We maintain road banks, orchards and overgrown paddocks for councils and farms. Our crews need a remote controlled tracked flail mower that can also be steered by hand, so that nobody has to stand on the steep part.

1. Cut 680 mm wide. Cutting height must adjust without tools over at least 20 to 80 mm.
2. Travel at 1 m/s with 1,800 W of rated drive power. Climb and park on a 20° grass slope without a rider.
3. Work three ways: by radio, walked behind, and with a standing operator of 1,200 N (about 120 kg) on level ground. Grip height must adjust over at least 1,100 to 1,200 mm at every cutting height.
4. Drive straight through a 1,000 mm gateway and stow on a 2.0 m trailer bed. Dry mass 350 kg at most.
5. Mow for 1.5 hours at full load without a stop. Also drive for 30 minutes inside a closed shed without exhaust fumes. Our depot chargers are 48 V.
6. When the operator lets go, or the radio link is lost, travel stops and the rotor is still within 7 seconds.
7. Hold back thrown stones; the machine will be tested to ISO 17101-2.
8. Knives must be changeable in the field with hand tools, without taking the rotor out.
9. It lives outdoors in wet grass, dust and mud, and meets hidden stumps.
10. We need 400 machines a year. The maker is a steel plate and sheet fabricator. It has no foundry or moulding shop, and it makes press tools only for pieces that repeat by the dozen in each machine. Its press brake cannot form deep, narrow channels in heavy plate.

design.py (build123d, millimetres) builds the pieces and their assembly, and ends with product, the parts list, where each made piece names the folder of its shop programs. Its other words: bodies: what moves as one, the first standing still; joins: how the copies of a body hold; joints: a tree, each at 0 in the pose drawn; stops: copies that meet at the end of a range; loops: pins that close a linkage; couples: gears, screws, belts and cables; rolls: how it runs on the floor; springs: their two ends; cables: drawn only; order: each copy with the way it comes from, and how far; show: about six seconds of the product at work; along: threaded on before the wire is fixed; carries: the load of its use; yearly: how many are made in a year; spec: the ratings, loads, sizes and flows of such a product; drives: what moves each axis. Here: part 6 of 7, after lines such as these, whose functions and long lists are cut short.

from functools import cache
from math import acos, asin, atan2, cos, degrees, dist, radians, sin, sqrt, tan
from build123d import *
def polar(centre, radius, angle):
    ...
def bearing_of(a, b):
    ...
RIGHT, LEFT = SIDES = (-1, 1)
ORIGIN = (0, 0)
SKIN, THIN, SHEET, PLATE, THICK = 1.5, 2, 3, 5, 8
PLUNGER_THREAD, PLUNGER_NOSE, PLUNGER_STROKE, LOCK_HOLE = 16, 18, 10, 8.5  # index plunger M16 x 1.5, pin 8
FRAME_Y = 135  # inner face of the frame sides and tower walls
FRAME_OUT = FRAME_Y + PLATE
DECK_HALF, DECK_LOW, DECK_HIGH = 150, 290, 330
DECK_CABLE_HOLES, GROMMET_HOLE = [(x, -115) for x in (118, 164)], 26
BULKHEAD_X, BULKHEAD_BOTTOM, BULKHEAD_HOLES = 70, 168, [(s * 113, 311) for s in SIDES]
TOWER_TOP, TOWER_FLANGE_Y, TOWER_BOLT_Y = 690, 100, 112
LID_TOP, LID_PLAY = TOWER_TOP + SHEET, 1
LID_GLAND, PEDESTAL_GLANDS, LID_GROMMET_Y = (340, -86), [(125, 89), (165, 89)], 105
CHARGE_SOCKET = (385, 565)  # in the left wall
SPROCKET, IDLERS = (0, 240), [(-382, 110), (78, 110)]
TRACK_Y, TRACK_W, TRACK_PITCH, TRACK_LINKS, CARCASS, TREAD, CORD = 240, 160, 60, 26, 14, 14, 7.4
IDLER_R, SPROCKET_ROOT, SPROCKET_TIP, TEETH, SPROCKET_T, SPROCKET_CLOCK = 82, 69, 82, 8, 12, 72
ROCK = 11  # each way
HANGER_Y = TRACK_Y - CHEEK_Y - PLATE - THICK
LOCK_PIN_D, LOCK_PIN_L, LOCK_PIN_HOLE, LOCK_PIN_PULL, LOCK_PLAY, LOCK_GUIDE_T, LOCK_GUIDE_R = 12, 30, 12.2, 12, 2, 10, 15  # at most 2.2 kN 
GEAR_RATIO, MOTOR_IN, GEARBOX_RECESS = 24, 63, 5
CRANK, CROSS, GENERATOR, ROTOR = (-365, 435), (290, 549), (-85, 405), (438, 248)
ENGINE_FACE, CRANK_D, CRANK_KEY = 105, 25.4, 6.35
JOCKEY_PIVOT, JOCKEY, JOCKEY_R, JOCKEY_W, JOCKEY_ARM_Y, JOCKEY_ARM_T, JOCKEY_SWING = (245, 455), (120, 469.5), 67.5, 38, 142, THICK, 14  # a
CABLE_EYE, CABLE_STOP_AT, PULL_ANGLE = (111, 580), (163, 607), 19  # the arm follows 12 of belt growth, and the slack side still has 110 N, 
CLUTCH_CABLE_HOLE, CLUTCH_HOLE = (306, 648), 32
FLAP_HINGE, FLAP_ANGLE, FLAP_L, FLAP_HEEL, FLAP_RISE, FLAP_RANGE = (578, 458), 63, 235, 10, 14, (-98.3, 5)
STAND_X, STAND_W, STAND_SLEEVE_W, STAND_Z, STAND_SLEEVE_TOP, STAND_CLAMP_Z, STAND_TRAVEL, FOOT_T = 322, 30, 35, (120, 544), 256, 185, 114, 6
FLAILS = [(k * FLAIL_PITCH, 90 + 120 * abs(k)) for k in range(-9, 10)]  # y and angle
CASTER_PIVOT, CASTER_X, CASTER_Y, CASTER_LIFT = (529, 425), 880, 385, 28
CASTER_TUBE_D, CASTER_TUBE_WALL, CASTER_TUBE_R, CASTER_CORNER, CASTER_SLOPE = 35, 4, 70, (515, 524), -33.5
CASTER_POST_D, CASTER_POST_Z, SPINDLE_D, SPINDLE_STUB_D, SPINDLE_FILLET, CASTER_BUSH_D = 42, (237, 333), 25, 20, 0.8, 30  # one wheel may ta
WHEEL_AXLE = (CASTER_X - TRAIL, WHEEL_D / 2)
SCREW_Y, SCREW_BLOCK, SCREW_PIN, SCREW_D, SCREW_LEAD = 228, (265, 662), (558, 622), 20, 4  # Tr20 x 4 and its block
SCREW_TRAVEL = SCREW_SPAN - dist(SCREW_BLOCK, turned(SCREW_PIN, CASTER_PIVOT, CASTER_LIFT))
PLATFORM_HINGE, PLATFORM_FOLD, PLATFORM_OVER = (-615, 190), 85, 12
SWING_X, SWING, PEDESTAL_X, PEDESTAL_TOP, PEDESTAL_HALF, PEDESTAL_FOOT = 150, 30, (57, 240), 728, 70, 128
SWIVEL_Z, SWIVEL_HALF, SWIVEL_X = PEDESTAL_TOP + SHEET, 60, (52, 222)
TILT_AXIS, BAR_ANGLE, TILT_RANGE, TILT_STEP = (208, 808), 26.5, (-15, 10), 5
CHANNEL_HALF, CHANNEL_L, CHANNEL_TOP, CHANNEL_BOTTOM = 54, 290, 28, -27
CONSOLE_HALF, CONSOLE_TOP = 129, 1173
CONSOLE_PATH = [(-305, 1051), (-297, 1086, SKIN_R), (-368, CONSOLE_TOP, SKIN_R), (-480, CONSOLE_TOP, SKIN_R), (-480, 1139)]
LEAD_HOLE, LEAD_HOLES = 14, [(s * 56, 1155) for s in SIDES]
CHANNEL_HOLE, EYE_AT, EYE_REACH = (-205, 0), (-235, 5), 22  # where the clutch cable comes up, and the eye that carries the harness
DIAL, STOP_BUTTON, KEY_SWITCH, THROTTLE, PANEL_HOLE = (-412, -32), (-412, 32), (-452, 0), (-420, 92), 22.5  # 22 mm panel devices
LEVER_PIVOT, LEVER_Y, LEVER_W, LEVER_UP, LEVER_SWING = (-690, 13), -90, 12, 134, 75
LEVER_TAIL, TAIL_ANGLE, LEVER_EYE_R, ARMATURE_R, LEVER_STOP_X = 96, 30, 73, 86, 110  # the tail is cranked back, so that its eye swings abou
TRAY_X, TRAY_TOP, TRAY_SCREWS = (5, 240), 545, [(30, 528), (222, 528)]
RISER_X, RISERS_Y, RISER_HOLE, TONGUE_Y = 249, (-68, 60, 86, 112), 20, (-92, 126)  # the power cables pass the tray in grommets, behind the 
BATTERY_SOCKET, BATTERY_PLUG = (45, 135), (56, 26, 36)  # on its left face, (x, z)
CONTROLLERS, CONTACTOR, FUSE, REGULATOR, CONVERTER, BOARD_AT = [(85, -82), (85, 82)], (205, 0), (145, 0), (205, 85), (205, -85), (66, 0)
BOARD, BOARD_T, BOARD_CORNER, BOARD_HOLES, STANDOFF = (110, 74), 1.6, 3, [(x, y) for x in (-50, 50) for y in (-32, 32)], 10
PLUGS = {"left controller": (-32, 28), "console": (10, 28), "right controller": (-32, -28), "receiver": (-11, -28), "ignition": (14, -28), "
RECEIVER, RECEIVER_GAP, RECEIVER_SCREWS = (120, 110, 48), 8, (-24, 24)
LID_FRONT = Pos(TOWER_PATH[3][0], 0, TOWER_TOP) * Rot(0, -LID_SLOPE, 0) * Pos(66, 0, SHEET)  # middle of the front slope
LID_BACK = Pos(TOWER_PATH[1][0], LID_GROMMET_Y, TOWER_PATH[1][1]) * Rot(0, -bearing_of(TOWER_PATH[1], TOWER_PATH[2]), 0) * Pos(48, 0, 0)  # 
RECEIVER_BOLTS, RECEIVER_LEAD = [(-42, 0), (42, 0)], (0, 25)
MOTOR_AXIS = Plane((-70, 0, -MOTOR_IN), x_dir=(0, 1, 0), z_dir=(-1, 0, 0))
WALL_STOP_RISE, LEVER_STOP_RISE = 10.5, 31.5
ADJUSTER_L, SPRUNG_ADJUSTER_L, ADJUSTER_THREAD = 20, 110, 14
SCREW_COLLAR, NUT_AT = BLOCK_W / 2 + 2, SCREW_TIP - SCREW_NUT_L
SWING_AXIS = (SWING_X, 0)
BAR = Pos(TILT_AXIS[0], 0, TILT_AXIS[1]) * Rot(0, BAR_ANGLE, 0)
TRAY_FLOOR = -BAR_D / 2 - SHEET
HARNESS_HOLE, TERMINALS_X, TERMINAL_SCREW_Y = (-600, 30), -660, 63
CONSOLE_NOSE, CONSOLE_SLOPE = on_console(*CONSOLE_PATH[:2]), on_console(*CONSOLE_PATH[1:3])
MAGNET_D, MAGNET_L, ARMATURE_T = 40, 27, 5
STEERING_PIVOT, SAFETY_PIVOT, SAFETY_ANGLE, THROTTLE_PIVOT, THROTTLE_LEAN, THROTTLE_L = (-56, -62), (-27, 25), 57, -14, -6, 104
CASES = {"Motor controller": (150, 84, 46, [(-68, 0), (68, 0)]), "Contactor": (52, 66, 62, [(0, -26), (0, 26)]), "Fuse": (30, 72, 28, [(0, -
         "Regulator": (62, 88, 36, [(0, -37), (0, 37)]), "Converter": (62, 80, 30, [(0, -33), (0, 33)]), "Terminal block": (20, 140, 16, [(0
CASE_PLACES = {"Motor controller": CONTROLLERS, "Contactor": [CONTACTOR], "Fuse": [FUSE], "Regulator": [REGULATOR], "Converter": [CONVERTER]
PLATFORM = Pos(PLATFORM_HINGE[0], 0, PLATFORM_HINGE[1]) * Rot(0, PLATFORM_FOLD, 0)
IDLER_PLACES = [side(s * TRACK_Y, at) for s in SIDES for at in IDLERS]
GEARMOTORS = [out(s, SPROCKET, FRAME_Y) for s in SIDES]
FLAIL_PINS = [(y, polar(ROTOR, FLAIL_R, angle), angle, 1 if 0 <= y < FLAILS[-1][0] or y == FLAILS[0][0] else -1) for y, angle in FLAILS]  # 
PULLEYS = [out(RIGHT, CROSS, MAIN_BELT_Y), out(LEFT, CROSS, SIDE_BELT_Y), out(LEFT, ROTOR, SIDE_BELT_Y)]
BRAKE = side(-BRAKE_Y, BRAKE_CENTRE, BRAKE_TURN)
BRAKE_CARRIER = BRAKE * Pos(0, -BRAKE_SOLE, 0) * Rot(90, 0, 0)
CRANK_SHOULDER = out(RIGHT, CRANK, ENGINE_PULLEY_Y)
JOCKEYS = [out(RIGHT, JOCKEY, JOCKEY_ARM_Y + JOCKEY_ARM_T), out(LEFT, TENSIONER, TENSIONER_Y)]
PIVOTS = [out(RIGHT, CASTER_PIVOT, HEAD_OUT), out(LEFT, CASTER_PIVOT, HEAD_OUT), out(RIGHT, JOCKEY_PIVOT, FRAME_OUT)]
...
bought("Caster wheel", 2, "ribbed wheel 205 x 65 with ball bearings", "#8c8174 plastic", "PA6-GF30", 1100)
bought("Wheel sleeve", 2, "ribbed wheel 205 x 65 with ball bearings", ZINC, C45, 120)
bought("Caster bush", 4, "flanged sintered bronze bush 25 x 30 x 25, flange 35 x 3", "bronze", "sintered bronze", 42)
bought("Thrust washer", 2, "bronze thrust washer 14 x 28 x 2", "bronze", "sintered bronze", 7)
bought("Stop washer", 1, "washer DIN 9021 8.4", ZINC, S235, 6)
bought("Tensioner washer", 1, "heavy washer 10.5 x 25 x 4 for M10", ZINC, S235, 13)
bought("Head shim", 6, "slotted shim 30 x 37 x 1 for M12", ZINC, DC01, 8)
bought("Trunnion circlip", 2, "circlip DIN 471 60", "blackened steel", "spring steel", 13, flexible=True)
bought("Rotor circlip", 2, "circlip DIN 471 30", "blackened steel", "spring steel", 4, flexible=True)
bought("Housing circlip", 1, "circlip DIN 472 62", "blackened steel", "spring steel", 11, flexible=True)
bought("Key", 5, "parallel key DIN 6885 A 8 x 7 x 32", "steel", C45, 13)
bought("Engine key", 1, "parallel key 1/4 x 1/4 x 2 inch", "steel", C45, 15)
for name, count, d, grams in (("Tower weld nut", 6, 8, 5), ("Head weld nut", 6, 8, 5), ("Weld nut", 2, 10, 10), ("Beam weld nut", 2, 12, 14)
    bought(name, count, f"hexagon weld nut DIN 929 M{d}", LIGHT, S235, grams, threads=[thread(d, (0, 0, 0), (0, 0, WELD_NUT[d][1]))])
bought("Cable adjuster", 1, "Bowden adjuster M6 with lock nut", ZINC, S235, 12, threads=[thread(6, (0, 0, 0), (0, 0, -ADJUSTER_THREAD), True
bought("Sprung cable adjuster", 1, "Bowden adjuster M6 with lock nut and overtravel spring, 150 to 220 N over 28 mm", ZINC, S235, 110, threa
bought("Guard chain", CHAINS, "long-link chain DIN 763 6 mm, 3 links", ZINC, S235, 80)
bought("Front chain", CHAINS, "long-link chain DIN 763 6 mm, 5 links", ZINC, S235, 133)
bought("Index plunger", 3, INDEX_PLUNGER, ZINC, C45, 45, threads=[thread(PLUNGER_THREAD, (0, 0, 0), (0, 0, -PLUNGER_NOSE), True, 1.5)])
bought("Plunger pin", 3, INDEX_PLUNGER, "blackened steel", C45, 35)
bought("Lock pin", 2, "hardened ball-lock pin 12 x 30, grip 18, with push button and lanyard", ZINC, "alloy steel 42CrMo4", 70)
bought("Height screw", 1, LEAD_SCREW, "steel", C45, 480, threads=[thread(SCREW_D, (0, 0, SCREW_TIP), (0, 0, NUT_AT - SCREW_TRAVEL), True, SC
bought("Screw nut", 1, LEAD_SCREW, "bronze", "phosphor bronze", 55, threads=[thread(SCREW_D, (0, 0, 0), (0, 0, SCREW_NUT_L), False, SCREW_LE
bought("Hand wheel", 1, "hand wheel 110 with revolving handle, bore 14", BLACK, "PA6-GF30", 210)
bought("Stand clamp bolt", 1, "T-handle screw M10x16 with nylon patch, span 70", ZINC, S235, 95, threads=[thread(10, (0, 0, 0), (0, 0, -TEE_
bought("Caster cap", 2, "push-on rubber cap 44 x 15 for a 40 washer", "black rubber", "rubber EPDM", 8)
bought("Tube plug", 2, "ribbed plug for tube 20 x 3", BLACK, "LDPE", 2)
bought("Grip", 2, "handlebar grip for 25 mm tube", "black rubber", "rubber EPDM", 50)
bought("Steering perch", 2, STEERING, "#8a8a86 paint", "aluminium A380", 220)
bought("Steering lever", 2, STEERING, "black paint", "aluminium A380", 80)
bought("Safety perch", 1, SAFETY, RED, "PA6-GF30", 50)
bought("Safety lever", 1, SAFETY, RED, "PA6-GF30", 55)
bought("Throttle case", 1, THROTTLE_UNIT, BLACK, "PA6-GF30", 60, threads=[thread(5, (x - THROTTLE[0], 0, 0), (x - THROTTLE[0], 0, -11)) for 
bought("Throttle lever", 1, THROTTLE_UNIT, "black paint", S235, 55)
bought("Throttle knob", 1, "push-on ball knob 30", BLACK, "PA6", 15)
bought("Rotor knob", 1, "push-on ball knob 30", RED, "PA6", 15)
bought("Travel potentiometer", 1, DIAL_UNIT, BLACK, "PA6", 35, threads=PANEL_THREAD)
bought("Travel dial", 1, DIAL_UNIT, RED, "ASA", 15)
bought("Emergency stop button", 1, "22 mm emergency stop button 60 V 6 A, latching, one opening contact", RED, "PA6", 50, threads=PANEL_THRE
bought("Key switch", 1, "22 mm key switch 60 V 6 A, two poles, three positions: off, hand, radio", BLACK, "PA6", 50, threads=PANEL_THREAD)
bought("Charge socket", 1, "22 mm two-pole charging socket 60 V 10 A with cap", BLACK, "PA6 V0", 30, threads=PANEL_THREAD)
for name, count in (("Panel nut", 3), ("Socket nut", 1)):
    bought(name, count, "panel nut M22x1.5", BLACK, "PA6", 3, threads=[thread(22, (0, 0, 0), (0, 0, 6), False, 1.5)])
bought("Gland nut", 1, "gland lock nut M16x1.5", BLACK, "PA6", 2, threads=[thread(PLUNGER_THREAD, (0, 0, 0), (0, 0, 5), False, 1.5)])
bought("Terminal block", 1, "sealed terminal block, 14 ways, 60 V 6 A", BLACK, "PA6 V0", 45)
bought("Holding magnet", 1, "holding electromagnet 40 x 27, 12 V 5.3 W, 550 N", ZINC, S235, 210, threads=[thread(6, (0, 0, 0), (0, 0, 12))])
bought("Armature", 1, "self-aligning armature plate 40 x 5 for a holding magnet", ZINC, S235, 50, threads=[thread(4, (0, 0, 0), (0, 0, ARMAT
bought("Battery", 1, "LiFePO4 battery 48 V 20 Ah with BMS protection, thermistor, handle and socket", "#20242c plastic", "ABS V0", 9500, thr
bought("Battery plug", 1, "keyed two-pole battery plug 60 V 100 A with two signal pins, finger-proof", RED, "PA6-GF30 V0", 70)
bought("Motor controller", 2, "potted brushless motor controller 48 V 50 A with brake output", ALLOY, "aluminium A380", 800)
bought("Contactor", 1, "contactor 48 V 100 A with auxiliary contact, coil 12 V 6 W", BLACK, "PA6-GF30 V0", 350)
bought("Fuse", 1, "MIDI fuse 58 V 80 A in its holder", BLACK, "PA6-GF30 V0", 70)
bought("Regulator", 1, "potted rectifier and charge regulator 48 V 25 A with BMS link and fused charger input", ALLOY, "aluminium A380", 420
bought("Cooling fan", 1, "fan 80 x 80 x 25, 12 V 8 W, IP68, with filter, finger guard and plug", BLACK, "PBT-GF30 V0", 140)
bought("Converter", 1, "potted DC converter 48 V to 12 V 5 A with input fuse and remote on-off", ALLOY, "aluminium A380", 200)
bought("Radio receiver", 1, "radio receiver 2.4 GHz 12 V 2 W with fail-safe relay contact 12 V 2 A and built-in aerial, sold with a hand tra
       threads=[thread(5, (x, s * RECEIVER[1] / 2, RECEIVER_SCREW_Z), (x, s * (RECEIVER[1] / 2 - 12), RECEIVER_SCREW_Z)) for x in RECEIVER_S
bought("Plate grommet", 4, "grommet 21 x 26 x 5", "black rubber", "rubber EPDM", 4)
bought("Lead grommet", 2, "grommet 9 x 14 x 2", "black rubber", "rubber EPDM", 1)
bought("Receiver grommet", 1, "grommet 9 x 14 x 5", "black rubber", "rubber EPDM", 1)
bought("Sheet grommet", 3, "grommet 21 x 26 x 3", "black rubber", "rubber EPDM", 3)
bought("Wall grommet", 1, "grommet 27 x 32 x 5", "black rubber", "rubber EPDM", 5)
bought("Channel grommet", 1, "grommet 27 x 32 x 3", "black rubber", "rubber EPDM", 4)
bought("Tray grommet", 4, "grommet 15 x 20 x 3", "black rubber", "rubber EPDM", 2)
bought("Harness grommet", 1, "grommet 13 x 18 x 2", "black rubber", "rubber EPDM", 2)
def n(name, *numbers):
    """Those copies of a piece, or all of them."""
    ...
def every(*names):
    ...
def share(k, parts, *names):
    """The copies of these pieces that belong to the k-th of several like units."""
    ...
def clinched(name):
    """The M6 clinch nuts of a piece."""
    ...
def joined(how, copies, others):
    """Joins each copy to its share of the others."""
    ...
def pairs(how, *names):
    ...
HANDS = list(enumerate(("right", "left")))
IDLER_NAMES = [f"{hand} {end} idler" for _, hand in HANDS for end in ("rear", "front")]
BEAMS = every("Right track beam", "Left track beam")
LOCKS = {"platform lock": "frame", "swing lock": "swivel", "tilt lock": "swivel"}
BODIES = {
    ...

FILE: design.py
    "screw block": [*every("Screw block", "Block bolt", "Height scale", "Scale screw"), *n("Pivot bush", 3, 4), *n("Bush washer", 3, 4)],
    "height screw": every("Height screw", "Thrust washer", "Stop washer", "Stop bolt", "Hand wheel", "Wheel pin"),
    "nut tube": every("Nut tube", "Screw nut"),
    "platform": every("Platform", "Platform arm", "Platform rib"),
    "flap": every("Flap"),
    "stand": every("Stand", "Stand foot", "Stand stop bolt", "Stand stop nut"),
    "swivel": [*every("Swivel", "Swing pin", "Swing stop", "Slide pad", "Tilt stop bolt", "Tilt sleeve", "Tilt bolt", "Tilt nut"), "Weld nut-2", *n("Plunger boss", 2, 3), *n("Index plunger", 2, 3), "End washer-6", "End bolt-6"],
    "handlebar": [*every("Bar channel", "Tilt sector", "Right bar", "Left bar", "Bar bridge", "Bar bolt", "Bar nut", "Grip", "Steering perch", "Safety perch", "Console tray", "Console", "Console side", "Console bolt", "Lever lug", "Lever bolt", "Holding magnet", "Magnet tab", "Magnet bolt",
                         "Travel potentiometer", "Emergency stop button", "Key switch", "Panel nut", "Throttle case", "Throttle screw", "Terminal block", "Terminal screw", "Terminal clinch nut", "Lead grommet", "Cable adjuster", "Lever cable stop",
                         "Cable eye", "Harness grommet", "Console cover", "Console cover screw", "Console clinch nut"),
                  *clinched("Console tray"), "Pivot bush-5", "Bush washer-5", *n("Sheet grommet", 2, 3), "Channel grommet-1"],
    **{f"{hand} steering lever": share(k, 2, "Steering lever") for k, hand in HANDS},
    "safety lever": every("Safety lever"),
    "rotor lever": every("Rotor lever", "Rotor knob", "Armature", "Armature screw"),
    "throttle lever": every("Throttle lever", "Throttle knob"),
    "travel dial": every("Travel dial"),
    **{name: n("Plunger pin", k + 1) for k, name in enumerate(LOCKS)},
}

# Welds are MIG fillets, stitched on sheet; the fork halves are butt-welded
JOINS = [
    *pairs("weld", ("Frame side", "Deck"), ("Right tower wall", "Deck"), ("Left tower wall", "Deck"), ("Rock sector", "Frame side"), ("Lock sector", "Frame side"), ("Frame side", "Hinge bar"), ("Hoop", "Hinge bar"), ("Platform stop", "Frame side"), ("Plunger boss-1", "Frame side-2"),
           ("Cover stay", "Deck"), ("Cover post", "Cover stay"), ("Belt keeper", "Cover stay"), ("Cover bracket", "Right tower wall"), ("Shaft guard", "Left tower wall"), ("Screw bracket", "Left tower wall"), ("Wall spring pin", "Right tower wall"), ("Wall cable stop", "Right tower wall"),
           ("Generator bracket", "Deck"), ("Belt floor", "Generator bracket"), ("Belt floor", "Cover stay"), ("Frame side", "Bulkhead"), ("Bulkhead", "Deck"),
           ("Cover rim", "Side cover"), ("Cover pan", "Side cover"), ("Finger plate", "Side cover"), ("Belt guard rim", "Belt guard lid"), ("Platform arm", "Platform"), ("Platform rib", "Platform"), ("Beam weld nut", "Tension plate"), ("Head weld nut", "Left head side"), ("Sprocket", "Sprocket hub"),
           ("Track hanger-1", "Track cheek-2"), ("Track hanger-2", "Track cheek-3"), ("Rock boss", "Track hanger"), ("Rock stop", "Track hanger"), ("Lock guide", "Track hanger"),
           ("Track cheek", "Tension plate"), ("Hanger brace", "Rock boss"), ("Hanger web", "Track hanger"), ("Hanger web", "Hanger brace"), ("Idler disc", "Idler hub"), ("Idler rim", "Idler disc"),
           ("Hood", "Right head side"), ("Hood", "Left head side"), ("Front lip", "Right head side"), ("Front lip", "Left head side"), ("Head rib", "Hood"), ("Chain baffle", "Hood"), ("Chain baffle", "Right head side"), ("Chain baffle", "Left head side"),
           ("Counter rib", "Front counter-knife"), ("Stand sleeve", "Right head side"), ("Weld nut-1", "Stand sleeve"), ("Stand foot", "Stand"),
           ("Guard post", "Drive plate"), ("Wrap ring", "Wrap shield"), ("Rotor end disc", "Rotor tube"), ("Rotor lug", "Rotor tube"), ("Balance bar", "Rotor tube"),
           ("Right stub shaft", "Rotor end disc-1"), ("Right stub shaft", "Rotor inner disc-1"), ("Left stub shaft", "Rotor end disc-2"), ("Left stub shaft", "Rotor inner disc-2"), ("Pivot boss-2", "Jockey arm"), ("Arm spring pin", "Jockey arm"), ("Brake carrier", "Jockey arm"),
           ("Caster gusset", "Caster tube"), ("Caster post", "Caster tube"), ("Pivot boss-1", "Caster gusset-1"), ("Floating boss", "Caster gusset-2"), ("Bumper lug", "Caster tube"), ("Height arm", "Caster tube"),
           ("Right fork half", "Left fork half"), ("Caster spindle", "Right fork half"), ("Caster spindle", "Left fork half"),
           ("Swing pin", "Swivel"), ("Swing stop", "Swivel"), ("Weld nut-2", "Swivel"), ("Plunger boss-2", "Swivel"), ("Plunger boss-3", "Swivel"), ("Tilt sector", "Bar channel"), ("Console tray", "Right bar"), ("Console tray", "Left bar"),
           ("Lever lug", "Console tray"), ("Magnet tab", "Console tray"), ("Lever cable stop", "Console tray"), ("Cable eye", "Bar channel"), ("Console side", "Console")),
    *[join for name in ("Track cheek", "Tension plate", "Mud scraper", "Hanger brace", "Hanger web") for join in joined("weld", n(name), BEAMS)],
    *joined("weld", n("Tower weld nut"), ["Right tower wall-1", "Left tower wall-1"]),
    *[[bridge, bar, "weld"] for bridge in n("Bar bridge") for bar in every("Right bar", "Left bar")],
    *[[nut, f"{host}-1", "press"] for host in CLINCHED for nut in clinched(host)],
    *pairs("press", ("Case clinch nut", "Power tray"), ("Terminal clinch nut", "Console tray"), ("Console clinch nut", "Console"), ("Fan clinch nut", "Tower hatch")),
    *pairs("press", ("Rock bush", "Rock boss"), ("Caster bush", "Caster post"), ("Idler bearing outer ring", "Idler hub"), ("Sprocket bearing inner ring", "Output shaft"),
           ("Rotor bearing inner ring-1", "Right stub shaft"), ("Rotor bearing inner ring-2", "Left stub shaft"), ("Rotor bearing outer ring-2", "Left bearing housing"), ("Standoff", "Power tray"), ("Wheel pin", "Height screw"), ("Grip-1", "Right bar"), ("Grip-2", "Left bar"),
           ("Tube plug", "Bumper"), ("Caster cap-1", "End washer-4"), ("Caster cap-2", "End washer-5"), ("Battery plug", "Battery"), ("Rotor knob", "Rotor lever"), ("Throttle knob", "Throttle lever")),
    *pairs("clamp", ("Steering perch-1", "Right bar"), ("Steering perch-2", "Left bar"), ("Safety perch", "Left bar")),
    *pairs("glue", ("Screw nut", "Nut tube")),  # retaining compound; the nut's flange carries the load
    *pairs("glue", ("Brake lining", "Brake block")),  # hot-cured phenolic cement
    *pairs("linked", ("Guard chain", "Chain rod-1"), ("Front chain", "Chain rod-2")),
]

X, Y, Z = (1, 0, 0), (0, 1, 0), (0, 0, 1)
BACK, RIGHTWARD, DOWN = (-1, 0, 0), (0, -1, 0), (0, 0, -1)


def xyz(at, y=0):
    return (at[0], y, at[1])


def spot(place, *at):
    return tuple((place * Pos(*at or (0, 0, 0))).position)


def axis_of(place, way=Z):
    return tuple(Vector(spot(place, *way)) - place.position)


def joint(name, on, at, axis=RIGHTWARD, moves=None, kind="hinge", **more):
    return {"name": name, "type": kind, "on": on, "moves": moves or name, "at": at, "axis": axis, **more}


SCREW_TURNS = SCREW_TRAVEL / SCREW_LEAD * 360
JOINTS = [
    *[joint(f"{hand} track", "frame", xyz(SPROCKET, SIDES[k] * TRACK_Y), Y, f"{hand} sprocket") for k, hand in HANDS],
    *[joint(f"{hand} motor", "frame", spot(GEARMOTORS[k] * Location(MOTOR_AXIS)), BACK) for k, hand in HANDS],
    *[joint(f"{hand} rocking", "frame", xyz(SPROCKET, SIDES[k] * HANGER_Y), Y, f"{hand} track frame", range=(-ROCK, ROCK), after={f"{hand} track lock": LOCK_PIN_PULL}, holds_by="load") for k, hand in HANDS],
    *[joint(f"{hand} track lock", f"{hand} track frame", spot(at), axis_of(at), kind="slide", range=(0, LOCK_PIN_L + 2), comes_out=True, holds_by="hand") for (_, hand), at in zip(HANDS, LOCK_PINS)],
    *[joint(name, name.split()[0] + " track frame", spot(at), Y) for name, at in zip(IDLER_NAMES, IDLER_PLACES)],
    joint("crankshaft", "frame", spot(CRANK_SHOULDER)),
    joint("generator", "frame", xyz(GENERATOR, -ENGINE_FACE)),
    joint("cross shaft", "frame", xyz(CROSS)),
    joint("rotor", "frame", xyz(ROTOR)),
    *[joint(f"flail {k + 1}", "rotor", xyz(at, y), slack=True) for k, (y, at, _, _) in enumerate(FLAIL_PINS)],
    joint("clutch", "frame", spot(PIVOTS[2]), moves="jockey arm", range=(0, JOCKEY_SWING)),
    joint("jockey pulley", "jockey arm", spot(JOCKEYS[0])),
    joint("tensioner pulley", "frame", spot(JOCKEYS[1])),
    joint("caster frame", "frame", xyz(CASTER_PIVOT), range=(0, CASTER_LIFT)),
    joint("nut tube", "caster frame", xyz(SCREW_PIN, SCREW_Y)),
    joint("cutting height", "nut tube", spot(SCREW, 0, 0, NUT_AT), SCREW_WAY, "height screw", "screw", pitch=SCREW_LEAD, range=(0, SCREW_TURNS)),
    joint("screw block", "frame", xyz(SCREW_BLOCK, SCREW_Y)),
    *[joint(f"{hand} caster", "caster frame", (*CASTERS[k], CASTER_POST_Z[0]), Z, f"{hand} fork") for k, hand in HANDS],
    *[joint(f"{hand} caster wheel", f"{hand} fork", xyz(WHEEL_AXLE, CASTERS[k][1]), Y) for k, hand in HANDS],
    joint("platform", "frame", xyz(PLATFORM_HINGE), Y, range=(-PLATFORM_FOLD, PLATFORM_OVER), after={"platform lock": PLUNGER_STROKE}, holds_by=["Plunger pin-1", "Platform arm-2"]),
    joint("flap", "frame", xyz(FLAP_HINGE), range=FLAP_RANGE, holds_by=["Friction washer-1", "Flap-1"]),
    joint("stand", "frame", (*STAND, STAND_CLAMP_Z), DOWN, kind="slide", range=(0, STAND_TRAVEL), holds_by=["Stand clamp bolt-1", "Stand-1"]),
    joint("handlebar swing", "frame", (*SWING_AXIS, SWIVEL_Z), Z, "swivel", range=(-SWING, SWING), after={"swing lock": PLUNGER_STROKE}, holds_by=["Plunger pin-2", "Pedestal-1"]),
    joint("handlebar tilt", "swivel", xyz(TILT_AXIS), Y, "handlebar", range=TILT_RANGE, after={"tilt lock": PLUNGER_STROKE}, holds_by=["Plunger pin-3", "Tilt sector-1"]),
    # Springs inside the bought units return these three levers and the plungers
    *[joint(f"{hand} steering lever", "handlebar", spot(GRIPS[k], *xyz(STEERING_PIVOT)), Y, range=(0, 10), holds_by="hand") for k, hand in HANDS],
    joint("safety lever", "handlebar", spot(GRIPS[1], *xyz(SAFETY_PIVOT)), range=(0, SAFETY_ANGLE), holds_by="hand"),
    joint("rotor lever", "handlebar", spot(LEVER), range=(0, LEVER_SWING), holds_by=["Holding magnet-1", "Armature-1"]),
    joint("throttle lever", "handlebar", spot(THROTTLE_AXIS), Y, range=(-20, 32), holds_by=["Throttle case-1", "Throttle lever-1"]),
    joint("travel dial", "handlebar", (*DIAL, CONSOLE_TOP), Z, holds_by=["Travel potentiometer-1", "Travel dial-1"]),
    *[joint(name, on, spot(at), axis_of(at), kind="slide", range=(0, PLUNGER_STROKE), holds_by="hand") for (name, on), at in zip(LOCKS.items(), PLUNGERS)],
]

STOPS = [{"joint": name, "at": at, "between": between} for name, at, *between in [
    *[(f"{hand} track lock", 0, f"Lock pin-{k + 1}", f"Track hanger-{k + 1}") for k, hand in HANDS],
    *[(f"{hand} rocking", s * ROCK, f"Rock stop-{k + 1}", f"Rock sector-{k + 1}") for k, hand in HANDS for s in SIDES],
    ("cutting height", 0, "Stop washer-1", "Screw nut-1"), ("cutting height", SCREW_TURNS, "Height screw-1", "Screw nut-1"),
    ("platform", -PLATFORM_FOLD, "Platform arm-1", "Platform stop-1"), ("platform", PLATFORM_OVER, "Platform-1", "Hoop-1"),
    ("flap", FLAP_RANGE[0], "Flap-1", "Front lip-1"), ("flap", FLAP_RANGE[1], "Flap-1", "Hood-1"),
    ("stand", 0, "Stand foot-1", "Stand sleeve-1"), ("stand", STAND_TRAVEL, "Stand stop bolt-1", "Stand sleeve-1"),
    *[("handlebar swing", s * SWING, "Swing stop-1", "Pedestal-1") for s in SIDES], *[("handlebar tilt", at, "Tilt stop bolt-1", "Tilt sector-1") for at in TILT_RANGE],
    ("rotor lever", 0, "Armature-1", "Holding magnet-1"), ("rotor lever", LEVER_SWING, "Rotor lever-1", "Console tray-1"),
]]

COUPLES = [
    *[{"follows": f"{hand} motor", "drive": f"{hand} track", "ratio": GEAR_RATIO, "between": [f"Motor rotor-{k + 1}", f"Output shaft-{k + 1}"], "unit": True} for k, hand in HANDS],
    *[{"follows": name, "drive": name.split()[0] + " track", "between": [f"Idler rim-{2 * k + 1}", f"Sprocket-{k // 2 + 1}"], "belt": f"Rubber track-{k // 2 + 1}"} for k, name in enumerate(IDLER_NAMES)],
    {"follows": "generator", "drive": "crankshaft", "between": ["Generator shaft-1", "Engine pulley-1"], "belt": "Generator belt-1"},
    *[{"follows": "cross shaft", "drive": "crankshaft", "between": ["Brake pulley-1", "Engine pulley-1"], "belt": belt} for belt in n("Main belt")],
    *[{"follows": "rotor", "drive": "cross shaft", "between": ["Pulley-2", "Pulley-1"], "belt": belt} for belt in n("Rotor belt")],
    {"follows": "tensioner pulley", "drive": "cross shaft", "between": ["Tensioner pulley-1", "Pulley-1"], "belt": "Rotor belt-1"},
    # The lever takes in 87 of cable: 42 move the arm, 24 press the overtravel spring, and 21 are slack for the lining's wear. The couple leaves out the last two
    {"follows": "clutch", "drive": "rotor lever", "ratio": JOCKEY_SWING / LEVER_SWING, "cable": True},
]


# ---------------------------------------------------------------- order of assembly


def put(what, way=Z, travel=80):
    """One step: all copies of a piece, a list of copies, one copy, or a group."""
    return {"put": what if isinstance(what, list) else n(what) if what in COUNT else [what], "from": way, "travel": travel}


def steer(what, *moves):
    return {"put": put(what)["put"], "path": [tuple(move) for move in moves]}


def built(name, steps, *way, by=put):
    """Builds a group aside, then puts it in."""
    return [{"group": name, "steps": steps}, by("@" + name, *way)]


def across(s):
    return (0, s, 0)


def from_outside(name, travel=80, way=1):
    return [put(share(k, 2, name), across(s * way), travel) for k, s in enumerate(SIDES)]


def from_inside(name, travel=30):
    return from_outside(name, travel, -1)


def in_turn(way, travel, *copies):
    return [put(copy, way, travel) for copy in copies]


def slant(angle, length=1):
    return Vector(xyz(polar(ORIGIN, length, angle)))


def clinching(name, travel=12):
    return [put(nut, axis_of(at), travel) for nut, at in zip(clinched(name), CLINCHED[name])]


def idler_steps(k):
    steps = [put(f"Idler hub-{k + 1}"), put(f"Idler axle-{k + 1}", Y, 140)]
    for end, s in zip((2 * k + 1, 2 * k + 2), SIDES):
        steps += in_turn(across(s), 50, f"Idler disc-{end}", f"Idler rim-{end}", [f"Idler bearing outer ring-{end}", f"Idler bearing inner ring-{end}"], f"Axle sleeve-{end}")
    return steps


def idler_fitted(k, *moves):
    return [*built(IDLER_NAMES[k], idler_steps(k), *moves, by=steer), *[put(f"{name}-{2 * k + end + 1}", across(s), 30) for name in ("Axle washer", "Axle bolt") for end, s in enumerate(SIDES)]]


def plunger(k, way, travel=40):
    return put([f"Index plunger-{k}", f"Plunger pin-{k}"], way, travel)


def track_steps(k, s):
    mine = lambda name: share(k, 2, name)
    return [put(BEAMS[k]), put(mine("Tension plate"), DOWN), put(mine("Beam weld nut"), BACK, 20), put(mine("Mud scraper")), *[put([copy], across(way), 30) for copy, way in zip(mine("Track cheek"), SIDES)],
            put(mine("Track hanger"), across(-s), 30), put(mine("Hanger web"), Z, 180), put(mine("Rock boss"), across(-s)), put(mine("Hanger brace"), across(s), 20), put(mine("Rock stop"), across(-s), 40), put(mine("Lock guide"), across(-s), 30),
            *[put([copy], across(way), 40) for copy, way in zip(mine("Rock bush"), (-s, s))],
            *built(f"tension bolt {k + 1}", [put(mine("Tension bolt")), put(mine("Tension nut"), BACK, 70)], (60, 0, 0), (0, 0, -80), by=steer), put(mine("Tension yoke"), BACK, 160),
            *idler_fitted(2 * k, (-160, 0, 0))]


def flail_steps(k):
    _, _, angle, s = FLAIL_PINS[k]
    knives, aside = share(k, len(FLAILS), "Y knife"), slant(angle + 90, 150)
    return [*built(f"flail {k + 1}", [put(f"Flail bush-{k + 1}"), *[put([copy], across(way), 20) for copy, way in zip(knives, SIDES)]], tuple(slant(angle)), 60),
            steer(f"Flail bolt-{k + 1}", (0, s * 37, 0), aside), steer(f"Flail nut-{k + 1}", (0, -s * 17, 0), aside)]


def fork_steps(k, s):
    mine = lambda name: share(k, 2, name)
    return [put(mine("Right fork half")), put(mine("Left fork half"), Y, 30), put(mine("Caster spindle")), put(mine("Caster wheel") + mine("Wheel sleeve"), BACK, 200), put(mine("Wheel bolt"), across(s), 120), put(mine("Wheel nut"), across(-s), 30)]


def bushed(k, way, bolt):
    return in_turn(way, 40, f"Pivot bush-{k}", f"Bush washer-{k}", bolt)


def bearing(name, k):
    return [f"{name} outer ring-{k}", f"{name} inner ring-{k}"]


def wrap_shield(k, s):
    return [put(f"Wrap shield-{k}"), put(f"Wrap ring-{k}", across(-s), 30)]


def flange_bearing(k, s, *moves):
    return [steer([f"Flange bearing-{k}", f"Flange bearing inner ring-{k}"], *moves), put(share(k - 1, 2, "Flange bolt"), across(s), 50), *[put(share(k - 1, 2, name), across(-s), 30) for name in ("Flange washer", "Flange nut")]]

# Each weldment is finished in its jig and coated before bolts, bushes and bearings go in; the steps run these stages together
FRAME_STEPS = [
    put("Deck"), put("Frame side", DOWN, 200), put("Bulkhead", DOWN, 200), put("Hinge bar", BACK), put("Hoop"), *[step for k, name in enumerate(("Right tower wall", "Left tower wall")) for step in built(name.lower(), [put(name), put(share(k, 2, "Tower weld nut"), DOWN, 20), *clinching(name)])],
    *from_outside("Rock sector"), *from_outside("Lock sector"), *from_outside("Platform stop"),
    put("Plunger boss-1", RIGHTWARD, 30), put("Cover stay"), *in_turn(RIGHTWARD, 60, "Cover post", "Belt keeper", "Wall spring pin", "Wall cable stop"), *built("cover bracket", [put("Cover bracket"), *clinching("Cover bracket")], RIGHTWARD), put("Shaft guard", Y, 250), put("Screw bracket", Y, 60),
    *built("generator bracket", [put("Generator bracket"), *clinching("Generator bracket")]), put("Belt floor", BACK, 400)]

HEAD_STEPS = [
    put("Hood"), put("Chain baffle", DOWN, 120), put("Right head side", RIGHTWARD), put("Left head side", Y), put("Head weld nut", RIGHTWARD, 20), put("Front lip", X), put("Head rib", tuple(slant(135)), 150), *in_turn(RIGHTWARD, 40, "Stand sleeve", "Weld nut-1"),
    put("Upper counter-knife", DOWN, 420), put(n("Counter bolt")[6:]), put(n("Counter nut")[6:], DOWN, 30), *built("front counter-knife", [put("Front counter-knife"), put("Counter rib", axis_of(FRONT_COUNTER))], tuple(slant(-45)), 200),
    put(n("Packing washer", 1, 4), DOWN, 30), put(n("Packing washer", 2, 3, 5, 6), X, 30),
    *[step for k, s in enumerate(SIDES) for step in (put(n("Counter bolt")[3 * k:3 * k + 3], across(s), 40), steer(n("Counter nut")[3 * k:3 * k + 2], (0, -s * 30, 0), (0, 0, -420)), put(n("Counter nut", 3 * k + 3), across(-s), 30))],
    *built("right wrap shield", wrap_shield(1, RIGHT), DOWN, 260), put("Shield bolt-1", RIGHTWARD, 30),
    put("Flap", tuple(slant(FLAP_ANGLE - 30))), put(n("Friction washer", 1, 3), tuple(slant(FLAP_ANGLE - 90)), 50), *from_outside("Flap bolt", 40),
    put("Friction washer-2", Y, 30), put("Friction washer-4", RIGHTWARD, 30), *from_inside("Flap nut")]

# The welded rotor is straightened between its journals, and balanced with its knives on; the steps leave that out
ROTOR_STEPS = [
    put("Rotor tube"),
    *[step for k, (hand, s) in enumerate(zip(("Right", "Left"), SIDES))
      for step in built(f"{hand.lower()} stub", [put(f"{hand} stub shaft"), put(f"Rotor inner disc-{k + 1}", across(-s), 40), put(f"Rotor end disc-{k + 1}", across(s), 130)], across(s), 100)],
    *[put([copy for k, (_, angle) in enumerate(FLAILS) if angle % 360 == row for copy in share(k, len(FLAILS), "Rotor lug")], tuple(slant(row))) for row in sorted({angle % 360 for _, angle in FLAILS})],
    put("Balance bar", tuple(slant(FLAILS[0][1] + 180))),
    *[step for k in sorted(range(len(FLAILS)), key=lambda k: abs(FLAILS[k][0])) for step in flail_steps(k)]]

DRIVE_PLATE_STEPS = [
    put("Drive plate"), put("Guard post", Y), *built("left wrap shield", wrap_shield(2, LEFT), RIGHTWARD), put("Shield bolt-2", Y, 30), *flange_bearing(2, LEFT, (0, -60, 0)),
    *in_turn(Y, 90, "Tensioner spacer", every("Tensioner pulley", "Tensioner hub"), "Tensioner bolt"), *in_turn(RIGHTWARD, 30, "Tensioner washer", "Tensioner nut")]

CASTER_STEPS = [
    put("Caster tube"), put("Caster gusset", tuple(slant(CASTER_SLOPE - 90))), put("Caster post"), put("Bumper lug", tuple(slant(CASTER_SLOPE + 90))), put("Height arm", tuple(slant(bearing_of(CASTER_CORNER, SCREW_PIN)))),
    *in_turn(RIGHTWARD, 60, "Pivot boss-1", "Pivot sleeve-1"), *in_turn(Y, 60, "Floating boss", "Pivot sleeve-2"), put(n("Caster bush", 1, 3), DOWN, 40), put(n("Caster bush", 2, 4)),
    *built("bumper", [put("Bumper"), put("Tube plug", axis_of(BUMPER, BACK), 20)]), *from_outside("Bumper bolt"), *from_inside("Bumper nut")]

SCREW_BACK = tuple(-Vector(SCREW_WAY))
SCREW_STEPS = [
    put(every("Height screw", "Screw nut")), *in_turn(SCREW_WAY, 40, "Stop washer", "Stop bolt"), put("Nut tube", SCREW_WAY), put("Arm sleeve", Y, 40),
    *in_turn(SCREW_BACK, 100, "Thrust washer-1", "Screw block", "Thrust washer-2", "Hand wheel"), put("Wheel pin", axis_of(SCREW, X), 80), *in_turn(axis_of(BLOCK), 30, "Height scale", "Scale screw")]

POWER_STEPS = [put("Power tray"), *clinching("Power tray"), *in_turn(DOWN, 30, "Standoff", "Case clinch nut"), *in_turn(Z, 80, "Tray grommet", *CASE_PLACES, "Case screw", "Logic board", "Board screw")]

JOCKEY_STEPS = [
    put("Jockey arm"), *in_turn(RIGHTWARD, 60, "Pivot boss-2", "Arm spring pin", "Brake carrier", "Pivot sleeve-3", ["Jockey pulley-1", "Jockey hub-1"], "Jockey bolt")]

LID_UP = axis_of(LID_FRONT)
LID_STEPS = [put("Tower lid"), *clinching("Tower lid"), *in_turn(LID_UP, 80, "Receiver bracket", "Bracket bolt", "Receiver grommet", "Radio receiver"), *from_outside("Receiver screw", 30), put("Cable gland-1"), put("Gland nut", DOWN, 380), put("Sheet grommet-1", axis_of(LID_BACK), 30)]

PEDESTAL_STEPS = [
    put("Pedestal"), put("Slide pad"), *built("swivel", [put("Swivel"), put("Swing pin"), put("Swing stop"), put("Plunger boss-2"), *in_turn(Y, 30, "Plunger boss-3", "Weld nut-2")]),
    *in_turn(DOWN, 60, "End washer-6", "End bolt-6"), plunger(2, Z), put(n("Cable gland", 2, 3))]

BAR_UP, BAR_DOWN, BAR_BACK, GRIP_BACK = axis_of(BAR), axis_of(BAR, DOWN), axis_of(BAR, BACK), axis_of(GRIPS[0], BACK)
CONSOLE_STEPS = [
    put("Console"), put("Console clinch nut", axis_of(CONSOLE_SLOPE, DOWN), 12), *from_outside("Console side", 30), put("Lead grommet", BACK, 30), put("Harness grommet", axis_of(CONSOLE_NOSE), 30),
    put(every("Travel potentiometer", "Travel dial")), put("Emergency stop button"), put("Key switch"), put("Panel nut", DOWN, 60),
    put(every("Throttle case", "Throttle lever"), DOWN, 130), put("Throttle screw"), put("Throttle knob", axis_of(THROTTLE_AXIS), 30)]
BAR_STEPS = [
    put("Console tray"), *clinching("Console tray"), put("Terminal clinch nut", BAR_DOWN, 20), put("Right bar", BAR_UP), put("Left bar", BAR_UP), put("Bar bridge", axis_of(BAR, X), 260), put("Lever lug", BAR_UP), *in_turn(BAR_DOWN, 40, "Magnet tab", "Lever cable stop"), put("Sheet grommet-2", BAR_UP, 30),
    put("Holding magnet", axis_of(TAIL, DOWN), 60), put("Magnet bolt", axis_of(TAIL, BACK), 16), put("Rotor lever", axis_of(TAIL), 110),
    *[steer(copy, (0, -21, 0), Vector(BAR_UP) * 60) for copy in ("Pivot bush-5", "Bush washer-5", "Lever bolt")],
    put("Armature", axis_of(TAIL, DOWN), 50), put("Armature screw", axis_of(TAIL, X), 22), put("Cable adjuster", axis_of(BAR, X), 22), *in_turn(BAR_UP, 40, "Terminal block", "Terminal screw"),
    put(every("Safety perch", "Safety lever"), GRIP_BACK, 260), *[put(share(k, 2, "Steering perch", "Steering lever"), GRIP_BACK, 260) for k, _ in HANDS], put("Grip", GRIP_BACK, 130),
    *built("console", CONSOLE_STEPS, BAR_UP, 200), *from_outside("Console bolt", 30), *in_turn(axis_of(CONSOLE_SLOPE), 30, "Console cover", "Console cover screw"), put("Rotor knob", BAR_UP, 30),
    *built("channel", [put("Bar channel"), put("Tilt sector", BAR_DOWN), put("Cable eye", Y, 30), put("Sheet grommet-3", BAR_BACK, 20), put("Channel grommet", BAR_UP, 30)], axis_of(BAR, X), 260), *from_outside("Bar bolt", 50), *from_inside("Bar nut", 14), put("Tilt sleeve", RIGHTWARD, 130)]

ORDER = [
    *FRAME_STEPS,
    *built("head", HEAD_STEPS, X, 340), *from_outside("Head bolt", 40), put(n("Head shim", 1, 2, 4, 5), DOWN, 110), put(n("Head shim", 3, 6), Z, 150),
    *[steer(share(k, 2, "Head nut")[part], (0, -s * 50, 0), (0, 0, way)) for k, s in enumerate(SIDES) for part, way in ((slice(2), -280), (slice(2, 3), 250))],
    *built("jockey", JOCKEY_STEPS, RIGHTWARD), *in_turn(RIGHTWARD, 70, "Pivot washer-3", "Pivot bolt-3"), steer("Pivot nut-3", (0, 60, 0), (0, 0, 300)), put("Jockey spring", RIGHTWARD, 40), put("Sprung cable adjuster", axis_of(WALL_ADJUSTER), 30),
    *flange_bearing(1, RIGHT, (-100, 0, 0), (0, 60, 0), (0, 0, 240)), put(n("Plate grommet", 1, 2), Z, 30), put(n("Plate grommet", 3, 4), BACK, 30), put("Wall grommet", RIGHTWARD, 30),
    put("Charge socket", Y, 50), put("Socket nut", RIGHTWARD, 40),
    *built("power tray", POWER_STEPS, BACK, 300), *from_outside("Tray bolt", 30),
    put(every("Generator", "Generator shaft"), Y, 200), *in_turn(RIGHTWARD, 40, "Generator washer", "Generator bolt"),
    steer(every("Engine", "Crankshaft", "Fuel tank", "Muffler", "Air cleaner", "Fan housing", "Dipstick"), (0, 25, 0), (0, 0, 420)), put("Engine bolt", DOWN, 40),
    steer("Belt shield", (0, -79, 0), (-22, 0, 0), (0, -100, 0)), put("Belt shield bolt", RIGHTWARD, 30),
    *[put(share(k, 2, "Gearbox", "Output shaft", "Motor stator", "Motor rotor", "Motor brake"), DOWN, 200) for k, _ in HANDS],
    *from_outside("Trunnion", 140), *from_outside("Trunnion bolt", 90), *[put(bearing("Sprocket bearing", k + 1), across(s)) for k, s in enumerate(SIDES)],
    *built("belly plate", [put("Belly plate"), *clinching("Belly plate")], DOWN), *from_outside("Belly bolt", 30), put("Tip guard", DOWN, 130), *from_outside("Tip guard bolt", 30), *from_inside("Tip guard nut"),
    *[step for (k, hand), s in zip(HANDS, SIDES) for step in built(f"{hand} track unit", track_steps(k, s), across(s), 260)], *from_outside("Trunnion circlip"), *from_outside("Lock pin", 140), put(n("Key", 1, 2), X, 20),
    *[step for (k, hand), s in zip(HANDS, SIDES) for step in (*built(f"{hand} sprocket", [put(f"Sprocket hub-{k + 1}"), put(f"Sprocket-{k + 1}", across(s), 50)], across(s), 120), *in_turn(across(s), 60, f"End washer-{k + 1}", f"End bolt-{k + 1}"))],
    *[step for k in (1, 3) for step in idler_fitted(k, slant(-20, 100), (0, 0, -200))], {"put": n("Rubber track"), "in_place": "wound"},  # endless: levered on with the tension bolts backed off
    *built("rotor", ROTOR_STEPS, Y, 800), *built("drive plate", DRIVE_PLATE_STEPS, Y, 140), put("Drive plate bolt", Y, 30),
    *built("left bearing", [put("Left bearing housing"), put(bearing("Rotor bearing", 2), RIGHTWARD, 40), put("Housing circlip", RIGHTWARD, 30)], Y, 100), put("Rotor circlip-2", Y),
    *in_turn(RIGHTWARD, 60, bearing("Rotor bearing", 1), "Rotor circlip-1", "Right bearing housing"), *from_outside("Housing bolt", 40),
    *[step for k, chain in enumerate(("Guard chain", "Front chain")) for step in built(f"chain curtain {k + 1}", [put(f"Chain rod-{k + 1}"), *in_turn(Y, 740, *[copy for pair in zip(share(k, 2, "Chain spacer"), n(chain)) for copy in pair], share(k, 2, "Chain spacer")[-1])], DOWN, 240)], *from_outside("Chain rod bolt", 30),
    *built("caster frame", CASTER_STEPS, (20, 0, 0), (0, 0, 300), by=steer),
    *[step for k, s in enumerate(SIDES) for step in (*in_turn(across(s), 70, f"Pivot washer-{k + 1}", f"Pivot bolt-{k + 1}"), put(f"Pivot nut-{k + 1}", across(-s), 30))],
    *[step for (k, hand), s in zip(HANDS, SIDES) for step in built(f"{hand} caster", fork_steps(k, s), DOWN, 130)], put(n("End washer", 4, 5)), put(n("End bolt", 4, 5)), put("Caster cap", Z, 30),
    *built("height screw", SCREW_STEPS, Z, 120), *[steer(copy, (0, -70, 0), (0, 0, 100)) for copy in ("Pivot bush-3", "Bush washer-3", "Block bolt-1")],
    *bushed(4, Y, "Block bolt-2"), put("Arm bolt", Y, 70), put("Arm nut", RIGHTWARD, 30),
    put("Cross shaft", RIGHTWARD, 680), steer("Bearing set screw", (110, 0, 0), (0, 0, 200)), steer(["Key-3", "Engine key-1"], (10, 0, 0), (0, -100, 0)), steer(n("Key", 4, 5), (10, 0, 0), (0, 100, 0)),
    *in_turn(RIGHTWARD, 90, "Brake pulley", "Engine pulley", "End washer-3", "End bolt-3"), put("Pulley", Y), *[put(copy, axis_of(at, Y), 54) for copy, at in zip(n("Pulley set screw"), PULLEYS)],
    *built("brake shoe", [put("Brake block"), put("Brake lining", axis_of(BRAKE, Y), 20)], RIGHTWARD, 40), put("Brake screw", axis_of(BRAKE_CARRIER), 30),
    {"put": every("Generator belt", "Main belt", "Rotor belt"), "in_place": "wound"},  # endless: slipped on slack, then tensioned
    *built("tower lid", LID_STEPS, Z, 380), *built("pedestal", PEDESTAL_STEPS), put(every("Lid bolt", "Pedestal bolt"), Z, 30),
    *built("handlebar", BAR_STEPS, Z, 160), put("Tilt bolt", RIGHTWARD, 150), *in_turn(Y, 30, "Tilt nut", "Tilt stop bolt"), plunger(3, Y),
    *built("platform", [put("Platform"), put("Platform arm", axis_of(PLATFORM)), put("Platform rib", axis_of(PLATFORM, DOWN))], BACK), put("Hinge washer", BACK, 40), *bushed(1, RIGHTWARD, "Platform bolt-1"), *bushed(2, Y, "Platform bolt-2"), plunger(1, RIGHTWARD),
    *built("side cover", [put("Side cover"), *in_turn(Y, 30, "Finger plate", "Cover pan", "Cover rim")], RIGHTWARD, 220), put(n("Cover bolt", 1, 2, 3), RIGHTWARD, 30), put("Cover tab bolt", Z, 30),
    *built("belt guard", [put("Belt guard lid"), put("Belt guard rim", RIGHTWARD, 30)], Y, 100), put(n("Cover bolt", 4, 5), Y, 30),
    *built("stand", [put("Stand"), put("Stand foot", DOWN, 30)], DOWN, 440), put("Stand stop bolt", BACK, 50), put("Stand stop nut", X, 20), put("Stand clamp bolt", RIGHTWARD, 30),
    steer("Battery", (0, 0, 4), (0, 248, 0), (-80, 0, 0), (0, 0, 480)), put("Battery bolt", DOWN, 40), put("Battery plug", Y, 70),
    *built("hatch", [put("Tower hatch"), put("Fan clinch nut", RIGHTWARD, 12), *in_turn(Y, 50, "Cooling fan", "Fan screw")], (0, 8, 0), (-70, 0, 0), (0, 130, 0), (-40, 0, 0), (0, 0, 500), by=steer), put("Hatch bolt", Y, 14),
]

# ---------------------------------------------------------------- cables

RED_WIRE, BLACK_WIRE = "#b01820 rubber", "black rubber"


def cable(d, *stops, finish=BLACK_WIRE):
    """Through (point, direction) on the frame, or (body, point, direction)."""
    return {"d": d, "finish": finish, "through": [["frame", *stop] if len(stop) == 2 else list(stop) for stop in stops]}


def over(a, b, top):
    """Up from one terminal and down onto another."""
    return [(a, Z), (((a[0] + b[0]) / 2, (a[1] + b[1]) / 2, top), (b[0] - a[0], b[1] - a[1], 0)), (b, DOWN)]


def along_bar(at, way, body="handlebar", place=BAR):
    return (body, spot(place, *at), axis_of(place, way))


def terminal(name, x, y, k=0):
    at = CASE_PLACES[name][k]
    return (at[0] + x, at[1] + y, TRAY_TOP + CASES[name][2])


def plug(name):
    return (BOARD_AT[0] + PLUGS[name][0], BOARD_AT[1] + PLUGS[name][1], TRAY_TOP - SHEET + STANDOFF + BOARD_T)


def console_terminal(y, way=DOWN):
    return along_bar((TERMINALS_X, y, TRAY_FLOOR + SHEET + CASES["Terminal block"][2]), way)


def into_console(y):
    return [("handlebar", (CONSOLE_PATH[-1][0], y, LEAD_HOLES[0][1]), X), ("handlebar", (-410, y, 1152), (1, 0, -0.2)), console_terminal(y * 0.85)]


def through_tray(x, y, way=DOWN):
    return along_bar((HARNESS_HOLE[0] + x, HARNESS_HOLE[1] + y, TRAY_FLOOR + 1), way)


def through_gland(at, top):
    return [((*at, top + 25), DOWN), ((*at, TOWER_TOP - 6), DOWN)]


def through_lid(x, y, way):
    return along_bar((x, y, SHEET / 2), way, "frame", LID_BACK)


def through_eye(y, z):
    return along_bar((y, z, SHEET / 2), Z, place=EYE)


def riser(k, way=Z):
    return ((RISER_X, RISERS_Y[k], TRAY_TOP - SHEET / 2), way)


CLUTCH_Y = -FRAME_OUT - WALL_STOP_RISE
BATTERY_LEADS = [spot(BATTERY_PLUGGED, BATTERY_PLUG[0] / 2, s * 8, BATTERY_PLUG[1] / 2) for s in SIDES]
TO_DECK = [[((228, -92, 440), (-0.55, -0.2, -0.8)), ((*DECK_CABLE_HOLES[0], DECK_HIGH + PLATE / 2), (-0.52, 0, -0.85))],  # both on the right, clear of the battery's way out
           [((244, 48, 478), (-0.2, -0.4, -0.9)), ((222, -10, 404), (-0.1, -1, -0.4)), ((210, -92, 386), (-0.5, -0.8, -0.35)), ((*DECK_CABLE_HOLES[1], DECK_HIGH + PLATE / 2), (-0.45, 0, -0.9)),
            ((144, -64, 286), (-0.1, 1, 0)), ((124, 62, 304), (-0.2, 1, 0.1))]]
CLUTCH_RUN = [along_bar((0, 0, ADJUSTER_L), Z, place=LEVER_ADJUSTER), along_bar((-400, -50, -50), (1, 0.35, 0.05)), along_bar((-285, -8, -14), (1, 0.2, 0.45)), along_bar((*CHANNEL_HOLE, CHANNEL_TOP - SHEET / 2), (0.87, 0, 0.5)),
              ((245, -32, 941), (1, -0.2, -0.04)), ((350, -72, 838), (0.03, -0.2, -1)), ((*LID_GLAND, LID_TOP + 25), DOWN), ((*LID_GLAND, TOWER_TOP - 4), DOWN),
              ((329, -112, 653), (-0.5, -0.8, -0.35)), (xyz(CLUTCH_CABLE_HOLE, -FRAME_Y - PLATE / 2), (-0.79, -0.6, -0.05)), (spot(WALL_ADJUSTER, 0, 0, SPRUNG_ADJUSTER_L), axis_of(WALL_ADJUSTER, DOWN))]

# Supply rails, and what hangs on them:
#   48 V, 80 A   battery > plug > fuse > contactor > both motor controllers (16 and 10 mm2); each controller > its motor, brake and Hall sensors (one sheath, phases 6 mm2, 38 A peak)
#   48 V, 0.5 A  the fuse's load side > the board's fuse, precharge relay and 47 ohms > both controllers; the board reads their voltage and the contactor's auxiliary contact
#   48 V, 25 A   generator (three phases) or charging socket > regulator > the fuse's load side, so either charges with the contactor open; by its link the battery holds its own share to 10 A, and to none over 45 C
#   12 V, 5 A    converter (switched on by the key) > fan, and logic board > receiver; and through the stop button > ignition relay, precharge relay and key switch
#   12 V, 1 A    key at "hand" > safety lever's switch, or key at "radio" > diode > receiver's fail-safe contact > contactor coil, holding magnet and the gate of the controllers' enable
#   5 V, 0.1 A   logic board > travel potentiometer and both steering sensors > its analogue inputs; speed, direction and enable > each controller
#   ignition     earthed by the board's relay as soon as that drops: key off, stop button pressed, or radio link lost with the key at "radio"
# So letting go of the safety lever cuts the tracks' power and drops the rotor lever without the processor. By radio the rotor is engaged by hand first, and the transmitter can stop it.
# Dial and steering sensors give 0.5 to 4.5 V; anything else is a broken lead, and stops the tracks. The firmware is left out
CABLES = [
    cable(8, (BATTERY_LEADS[0], X), riser(2), ((224, 62, 640), (-0.5, -0.7, 0.4)), ((170, 0, 660), (-0.6, -0.6, -0.4)), (terminal("Fuse", 0, -12), DOWN), finish=RED_WIRE),
    cable(8, (BATTERY_LEADS[1], X), riser(3), ((249, 112, 590), Z), ((196, 78, 646), (-1, -0.6, 0)), (terminal("Motor controller", 50, -30, 1), DOWN)),
    cable(7, *over(terminal("Fuse", -10, 12), terminal("Contactor", -2, 0), 638), finish=RED_WIRE),
    *[cable(6, *over(terminal("Contactor", 17, s * 9), terminal("Motor controller", 50, -s * 8, k), 654), finish=RED_WIRE) for k, s in enumerate(SIDES)],
    cable(6, *over(*(terminal("Motor controller", 36, -s * 32, k) for k, s in enumerate(SIDES)), 630)),
    *[cable(d, *over(terminal(name, -14, -s * 14), terminal("Contactor", -19, s * 10), 640), finish=RED_WIRE) for name, d, s in (("Converter", 3, RIGHT), ("Regulator", 5, LEFT))],
    *[cable(d, *over(terminal(name, -20, s * 8), terminal("Motor controller", 50, s * 12, s > 0), 616)) for name, d, s in (("Converter", 3, RIGHT), ("Regulator", 5, LEFT))],
    *[cable(10, (terminal("Motor controller", 20, s * 6, k), Z), ((180, s * 80, 668), X), ((RISER_X, RISERS_Y[k], 595), DOWN), riser(k, DOWN), *TO_DECK[k],
            ((BULKHEAD_X + PLATE / 2, *BULKHEAD_HOLES[k]), BACK), ((20, s * 113, 317), BACK), ((-72, s * 112, 317), BACK), ((-140, s * 106, 276), (-0.5, -s * 0.3, -0.8))) for k, s in enumerate(SIDES)],
    cable(7, ((GENERATOR[0], 30, GENERATOR[1] + 28), Y), ((-44, 96, 500), Z), ((-44, 102, 604), Z), through_lid(-3, -3, DOWN), ((150, 104, 622), X), (terminal("Regulator", 0, 10), DOWN)),
    cable(5, (xyz(CHARGE_SOCKET, FRAME_OUT - 30), RIGHTWARD), ((350, 72, 600), (-0.8, 0, 0.6)), ((262, 99, 622), BACK), (terminal("Regulator", 20, 14), DOWN)),
    cable(4, *over(terminal("Converter", 10, 0), plug("supply"), 648)),
    cable(4, *over(terminal("Contactor", 4, -12), plug("contactor"), 664)),
    cable(4, (terminal("Contactor", 6, 10), Z), ((186, 26, 626), (-1, 0.2, -0.2)), ((70, 18, 590), (-1, -0.5, -0.1)), (plug("precharge"), DOWN), finish=RED_WIRE),
    cable(3, (spot(BATTERY_PLUGGED, BATTERY_PLUG[0] / 2, 0, BATTERY_PLUG[1] - 5), X), ((RISER_X - 3, RISERS_Y[3] + 4.5, TRAY_TOP - SHEET / 2), Z), ((238, 114, 600), (-0.6, -0.2, 0.8)), (terminal("Regulator", 8, 24), DOWN)),
    cable(3, (spot(FAN, 27, 0, 0), RIGHTWARD), ((96, 88, 604), RIGHTWARD), ((104, -66, 618), (0.4, -1, 0)), ((180, -80, 602), (1, -0.2, 0)), (terminal("Converter", 0, -14), DOWN)),
    *[cable(5, *over(plug(f"{hand} controller"), terminal("Motor controller", -45, 0, k), 620)) for k, hand in HANDS],
    cable(5, along_bar((*RECEIVER_LEAD, RECEIVER_GAP), DOWN, "frame", LID_FRONT), ((330, 12, 622), (-1, -0.2, 0.1)), ((130, -22, 674), BACK), (plug("receiver"), DOWN)),
    cable(3, (plug("ignition"), Z), ((70, 40, 618), Y), through_lid(-3, 6, Z), ((-28, 113, 620), DOWN), ((-120, 110, 470), (-1, 0, -0.5)), ((CRANK[0] + 124, 107, CRANK[1]), BACK)),
    # console
    cable(10, along_bar((TERMINALS_X + 10, 14, -4), X), along_bar((0, 0, -THIN / 2), (0.2, 0, 1), place=CONSOLE_NOSE), along_bar((-500, 20, 38), (1, 0.45, 0.1)), along_bar((-390, 70, 23), (1, 0.25, -0.18)), through_eye(-2, 3),
          ("swivel", (108, 92, 826), (0.6, 0, -0.8)), *through_gland(PEDESTAL_GLANDS[0], LID_TOP + PLATE), ((96, 54, 634), (-0.55, -0.7, -0.5)), (plug("console"), DOWN)),
    *[cable(3, ("handlebar", (at[0] + 10, at[1], 1146), X), console_terminal(y)) for at, y in ((DIAL, -28), (STOP_BUTTON, 36), (KEY_SWITCH, 0))],
    *[cable(3, along_bar((-10, -s * 12, -50), across(-s), place=GRIPS[k]), ("handlebar", (-512, s * 110, 1146), (0, -s, 0.2)), *into_console(s * 54)) for k, s in enumerate(SIDES)],
    cable(3, along_bar((SAFETY_PIVOT[0], -16, 14), RIGHTWARD, place=GRIPS[1]), ("handlebar", (-514, 110, 1162), RIGHTWARD), *into_console(58)),
    cable(3, along_bar((MAGNET_D / 2, 0, MAGNET_L / 2), X, place=MAGNET), along_bar((-636, 24, -38), (1, 0.6, 0)), through_tray(-6, 4, Z), along_bar((-622, 38, 4), BACK), along_bar((TERMINALS_X + 10, 42, -3), (-1, 0, -0.3))),
    # Bowden cables: throttle and clutch
    cable(5, ("handlebar", (THROTTLE[0] + 42, THROTTLE[1], 1148), X), ("handlebar", (-334, 58, 1104), (0.2, -0.7, -1)), through_tray(3, 0), along_bar((-530, 40, -44), (1, 0.15, 0)), along_bar((-385, 68, -42), (1, 0.15, 0.15)),
          through_eye(4, -4), ("swivel", (140, 102, 812), (0.7, -0.1, -0.7)), *through_gland(PEDESTAL_GLANDS[1], LID_TOP + PLATE), ((110, 104, 636), BACK),
          through_lid(5, 2, Z), ((-52, 116, 636), (-0.3, 0, -1)), ((CRANK[0] + 270, 112, CRANK[1] + 160), BACK)),
    cable(5, *CLUTCH_RUN),  # the lined sheath, and below its wire; its clevis and Z end are left out
    cable(2, along_bar((LEVER_W / 2, 0, -LEVER_EYE_R), axis_of(Rot(0, -TAIL_ANGLE, 0), X), "rotor lever", TAIL), along_bar((0, 0, -ADJUSTER_THREAD), Z, place=LEVER_ADJUSTER), *CLUTCH_RUN,
          (spot(WALL_ADJUSTER, 0, 0, -ADJUSTER_THREAD), axis_of(WALL_ADJUSTER, DOWN)), ("jockey arm", xyz(polar(CABLE_EYE, 10, PULL_ANGLE), CLUTCH_Y), axis_of(WALL_ADJUSTER, DOWN)), finish="steel"),
]


def mowing(turns):
    return {"right track": 360 * turns, "left track": 360 * turns, "roll": turns * TEETH * TRACK_PITCH, "crankshaft": 720 + 1440 * turns}
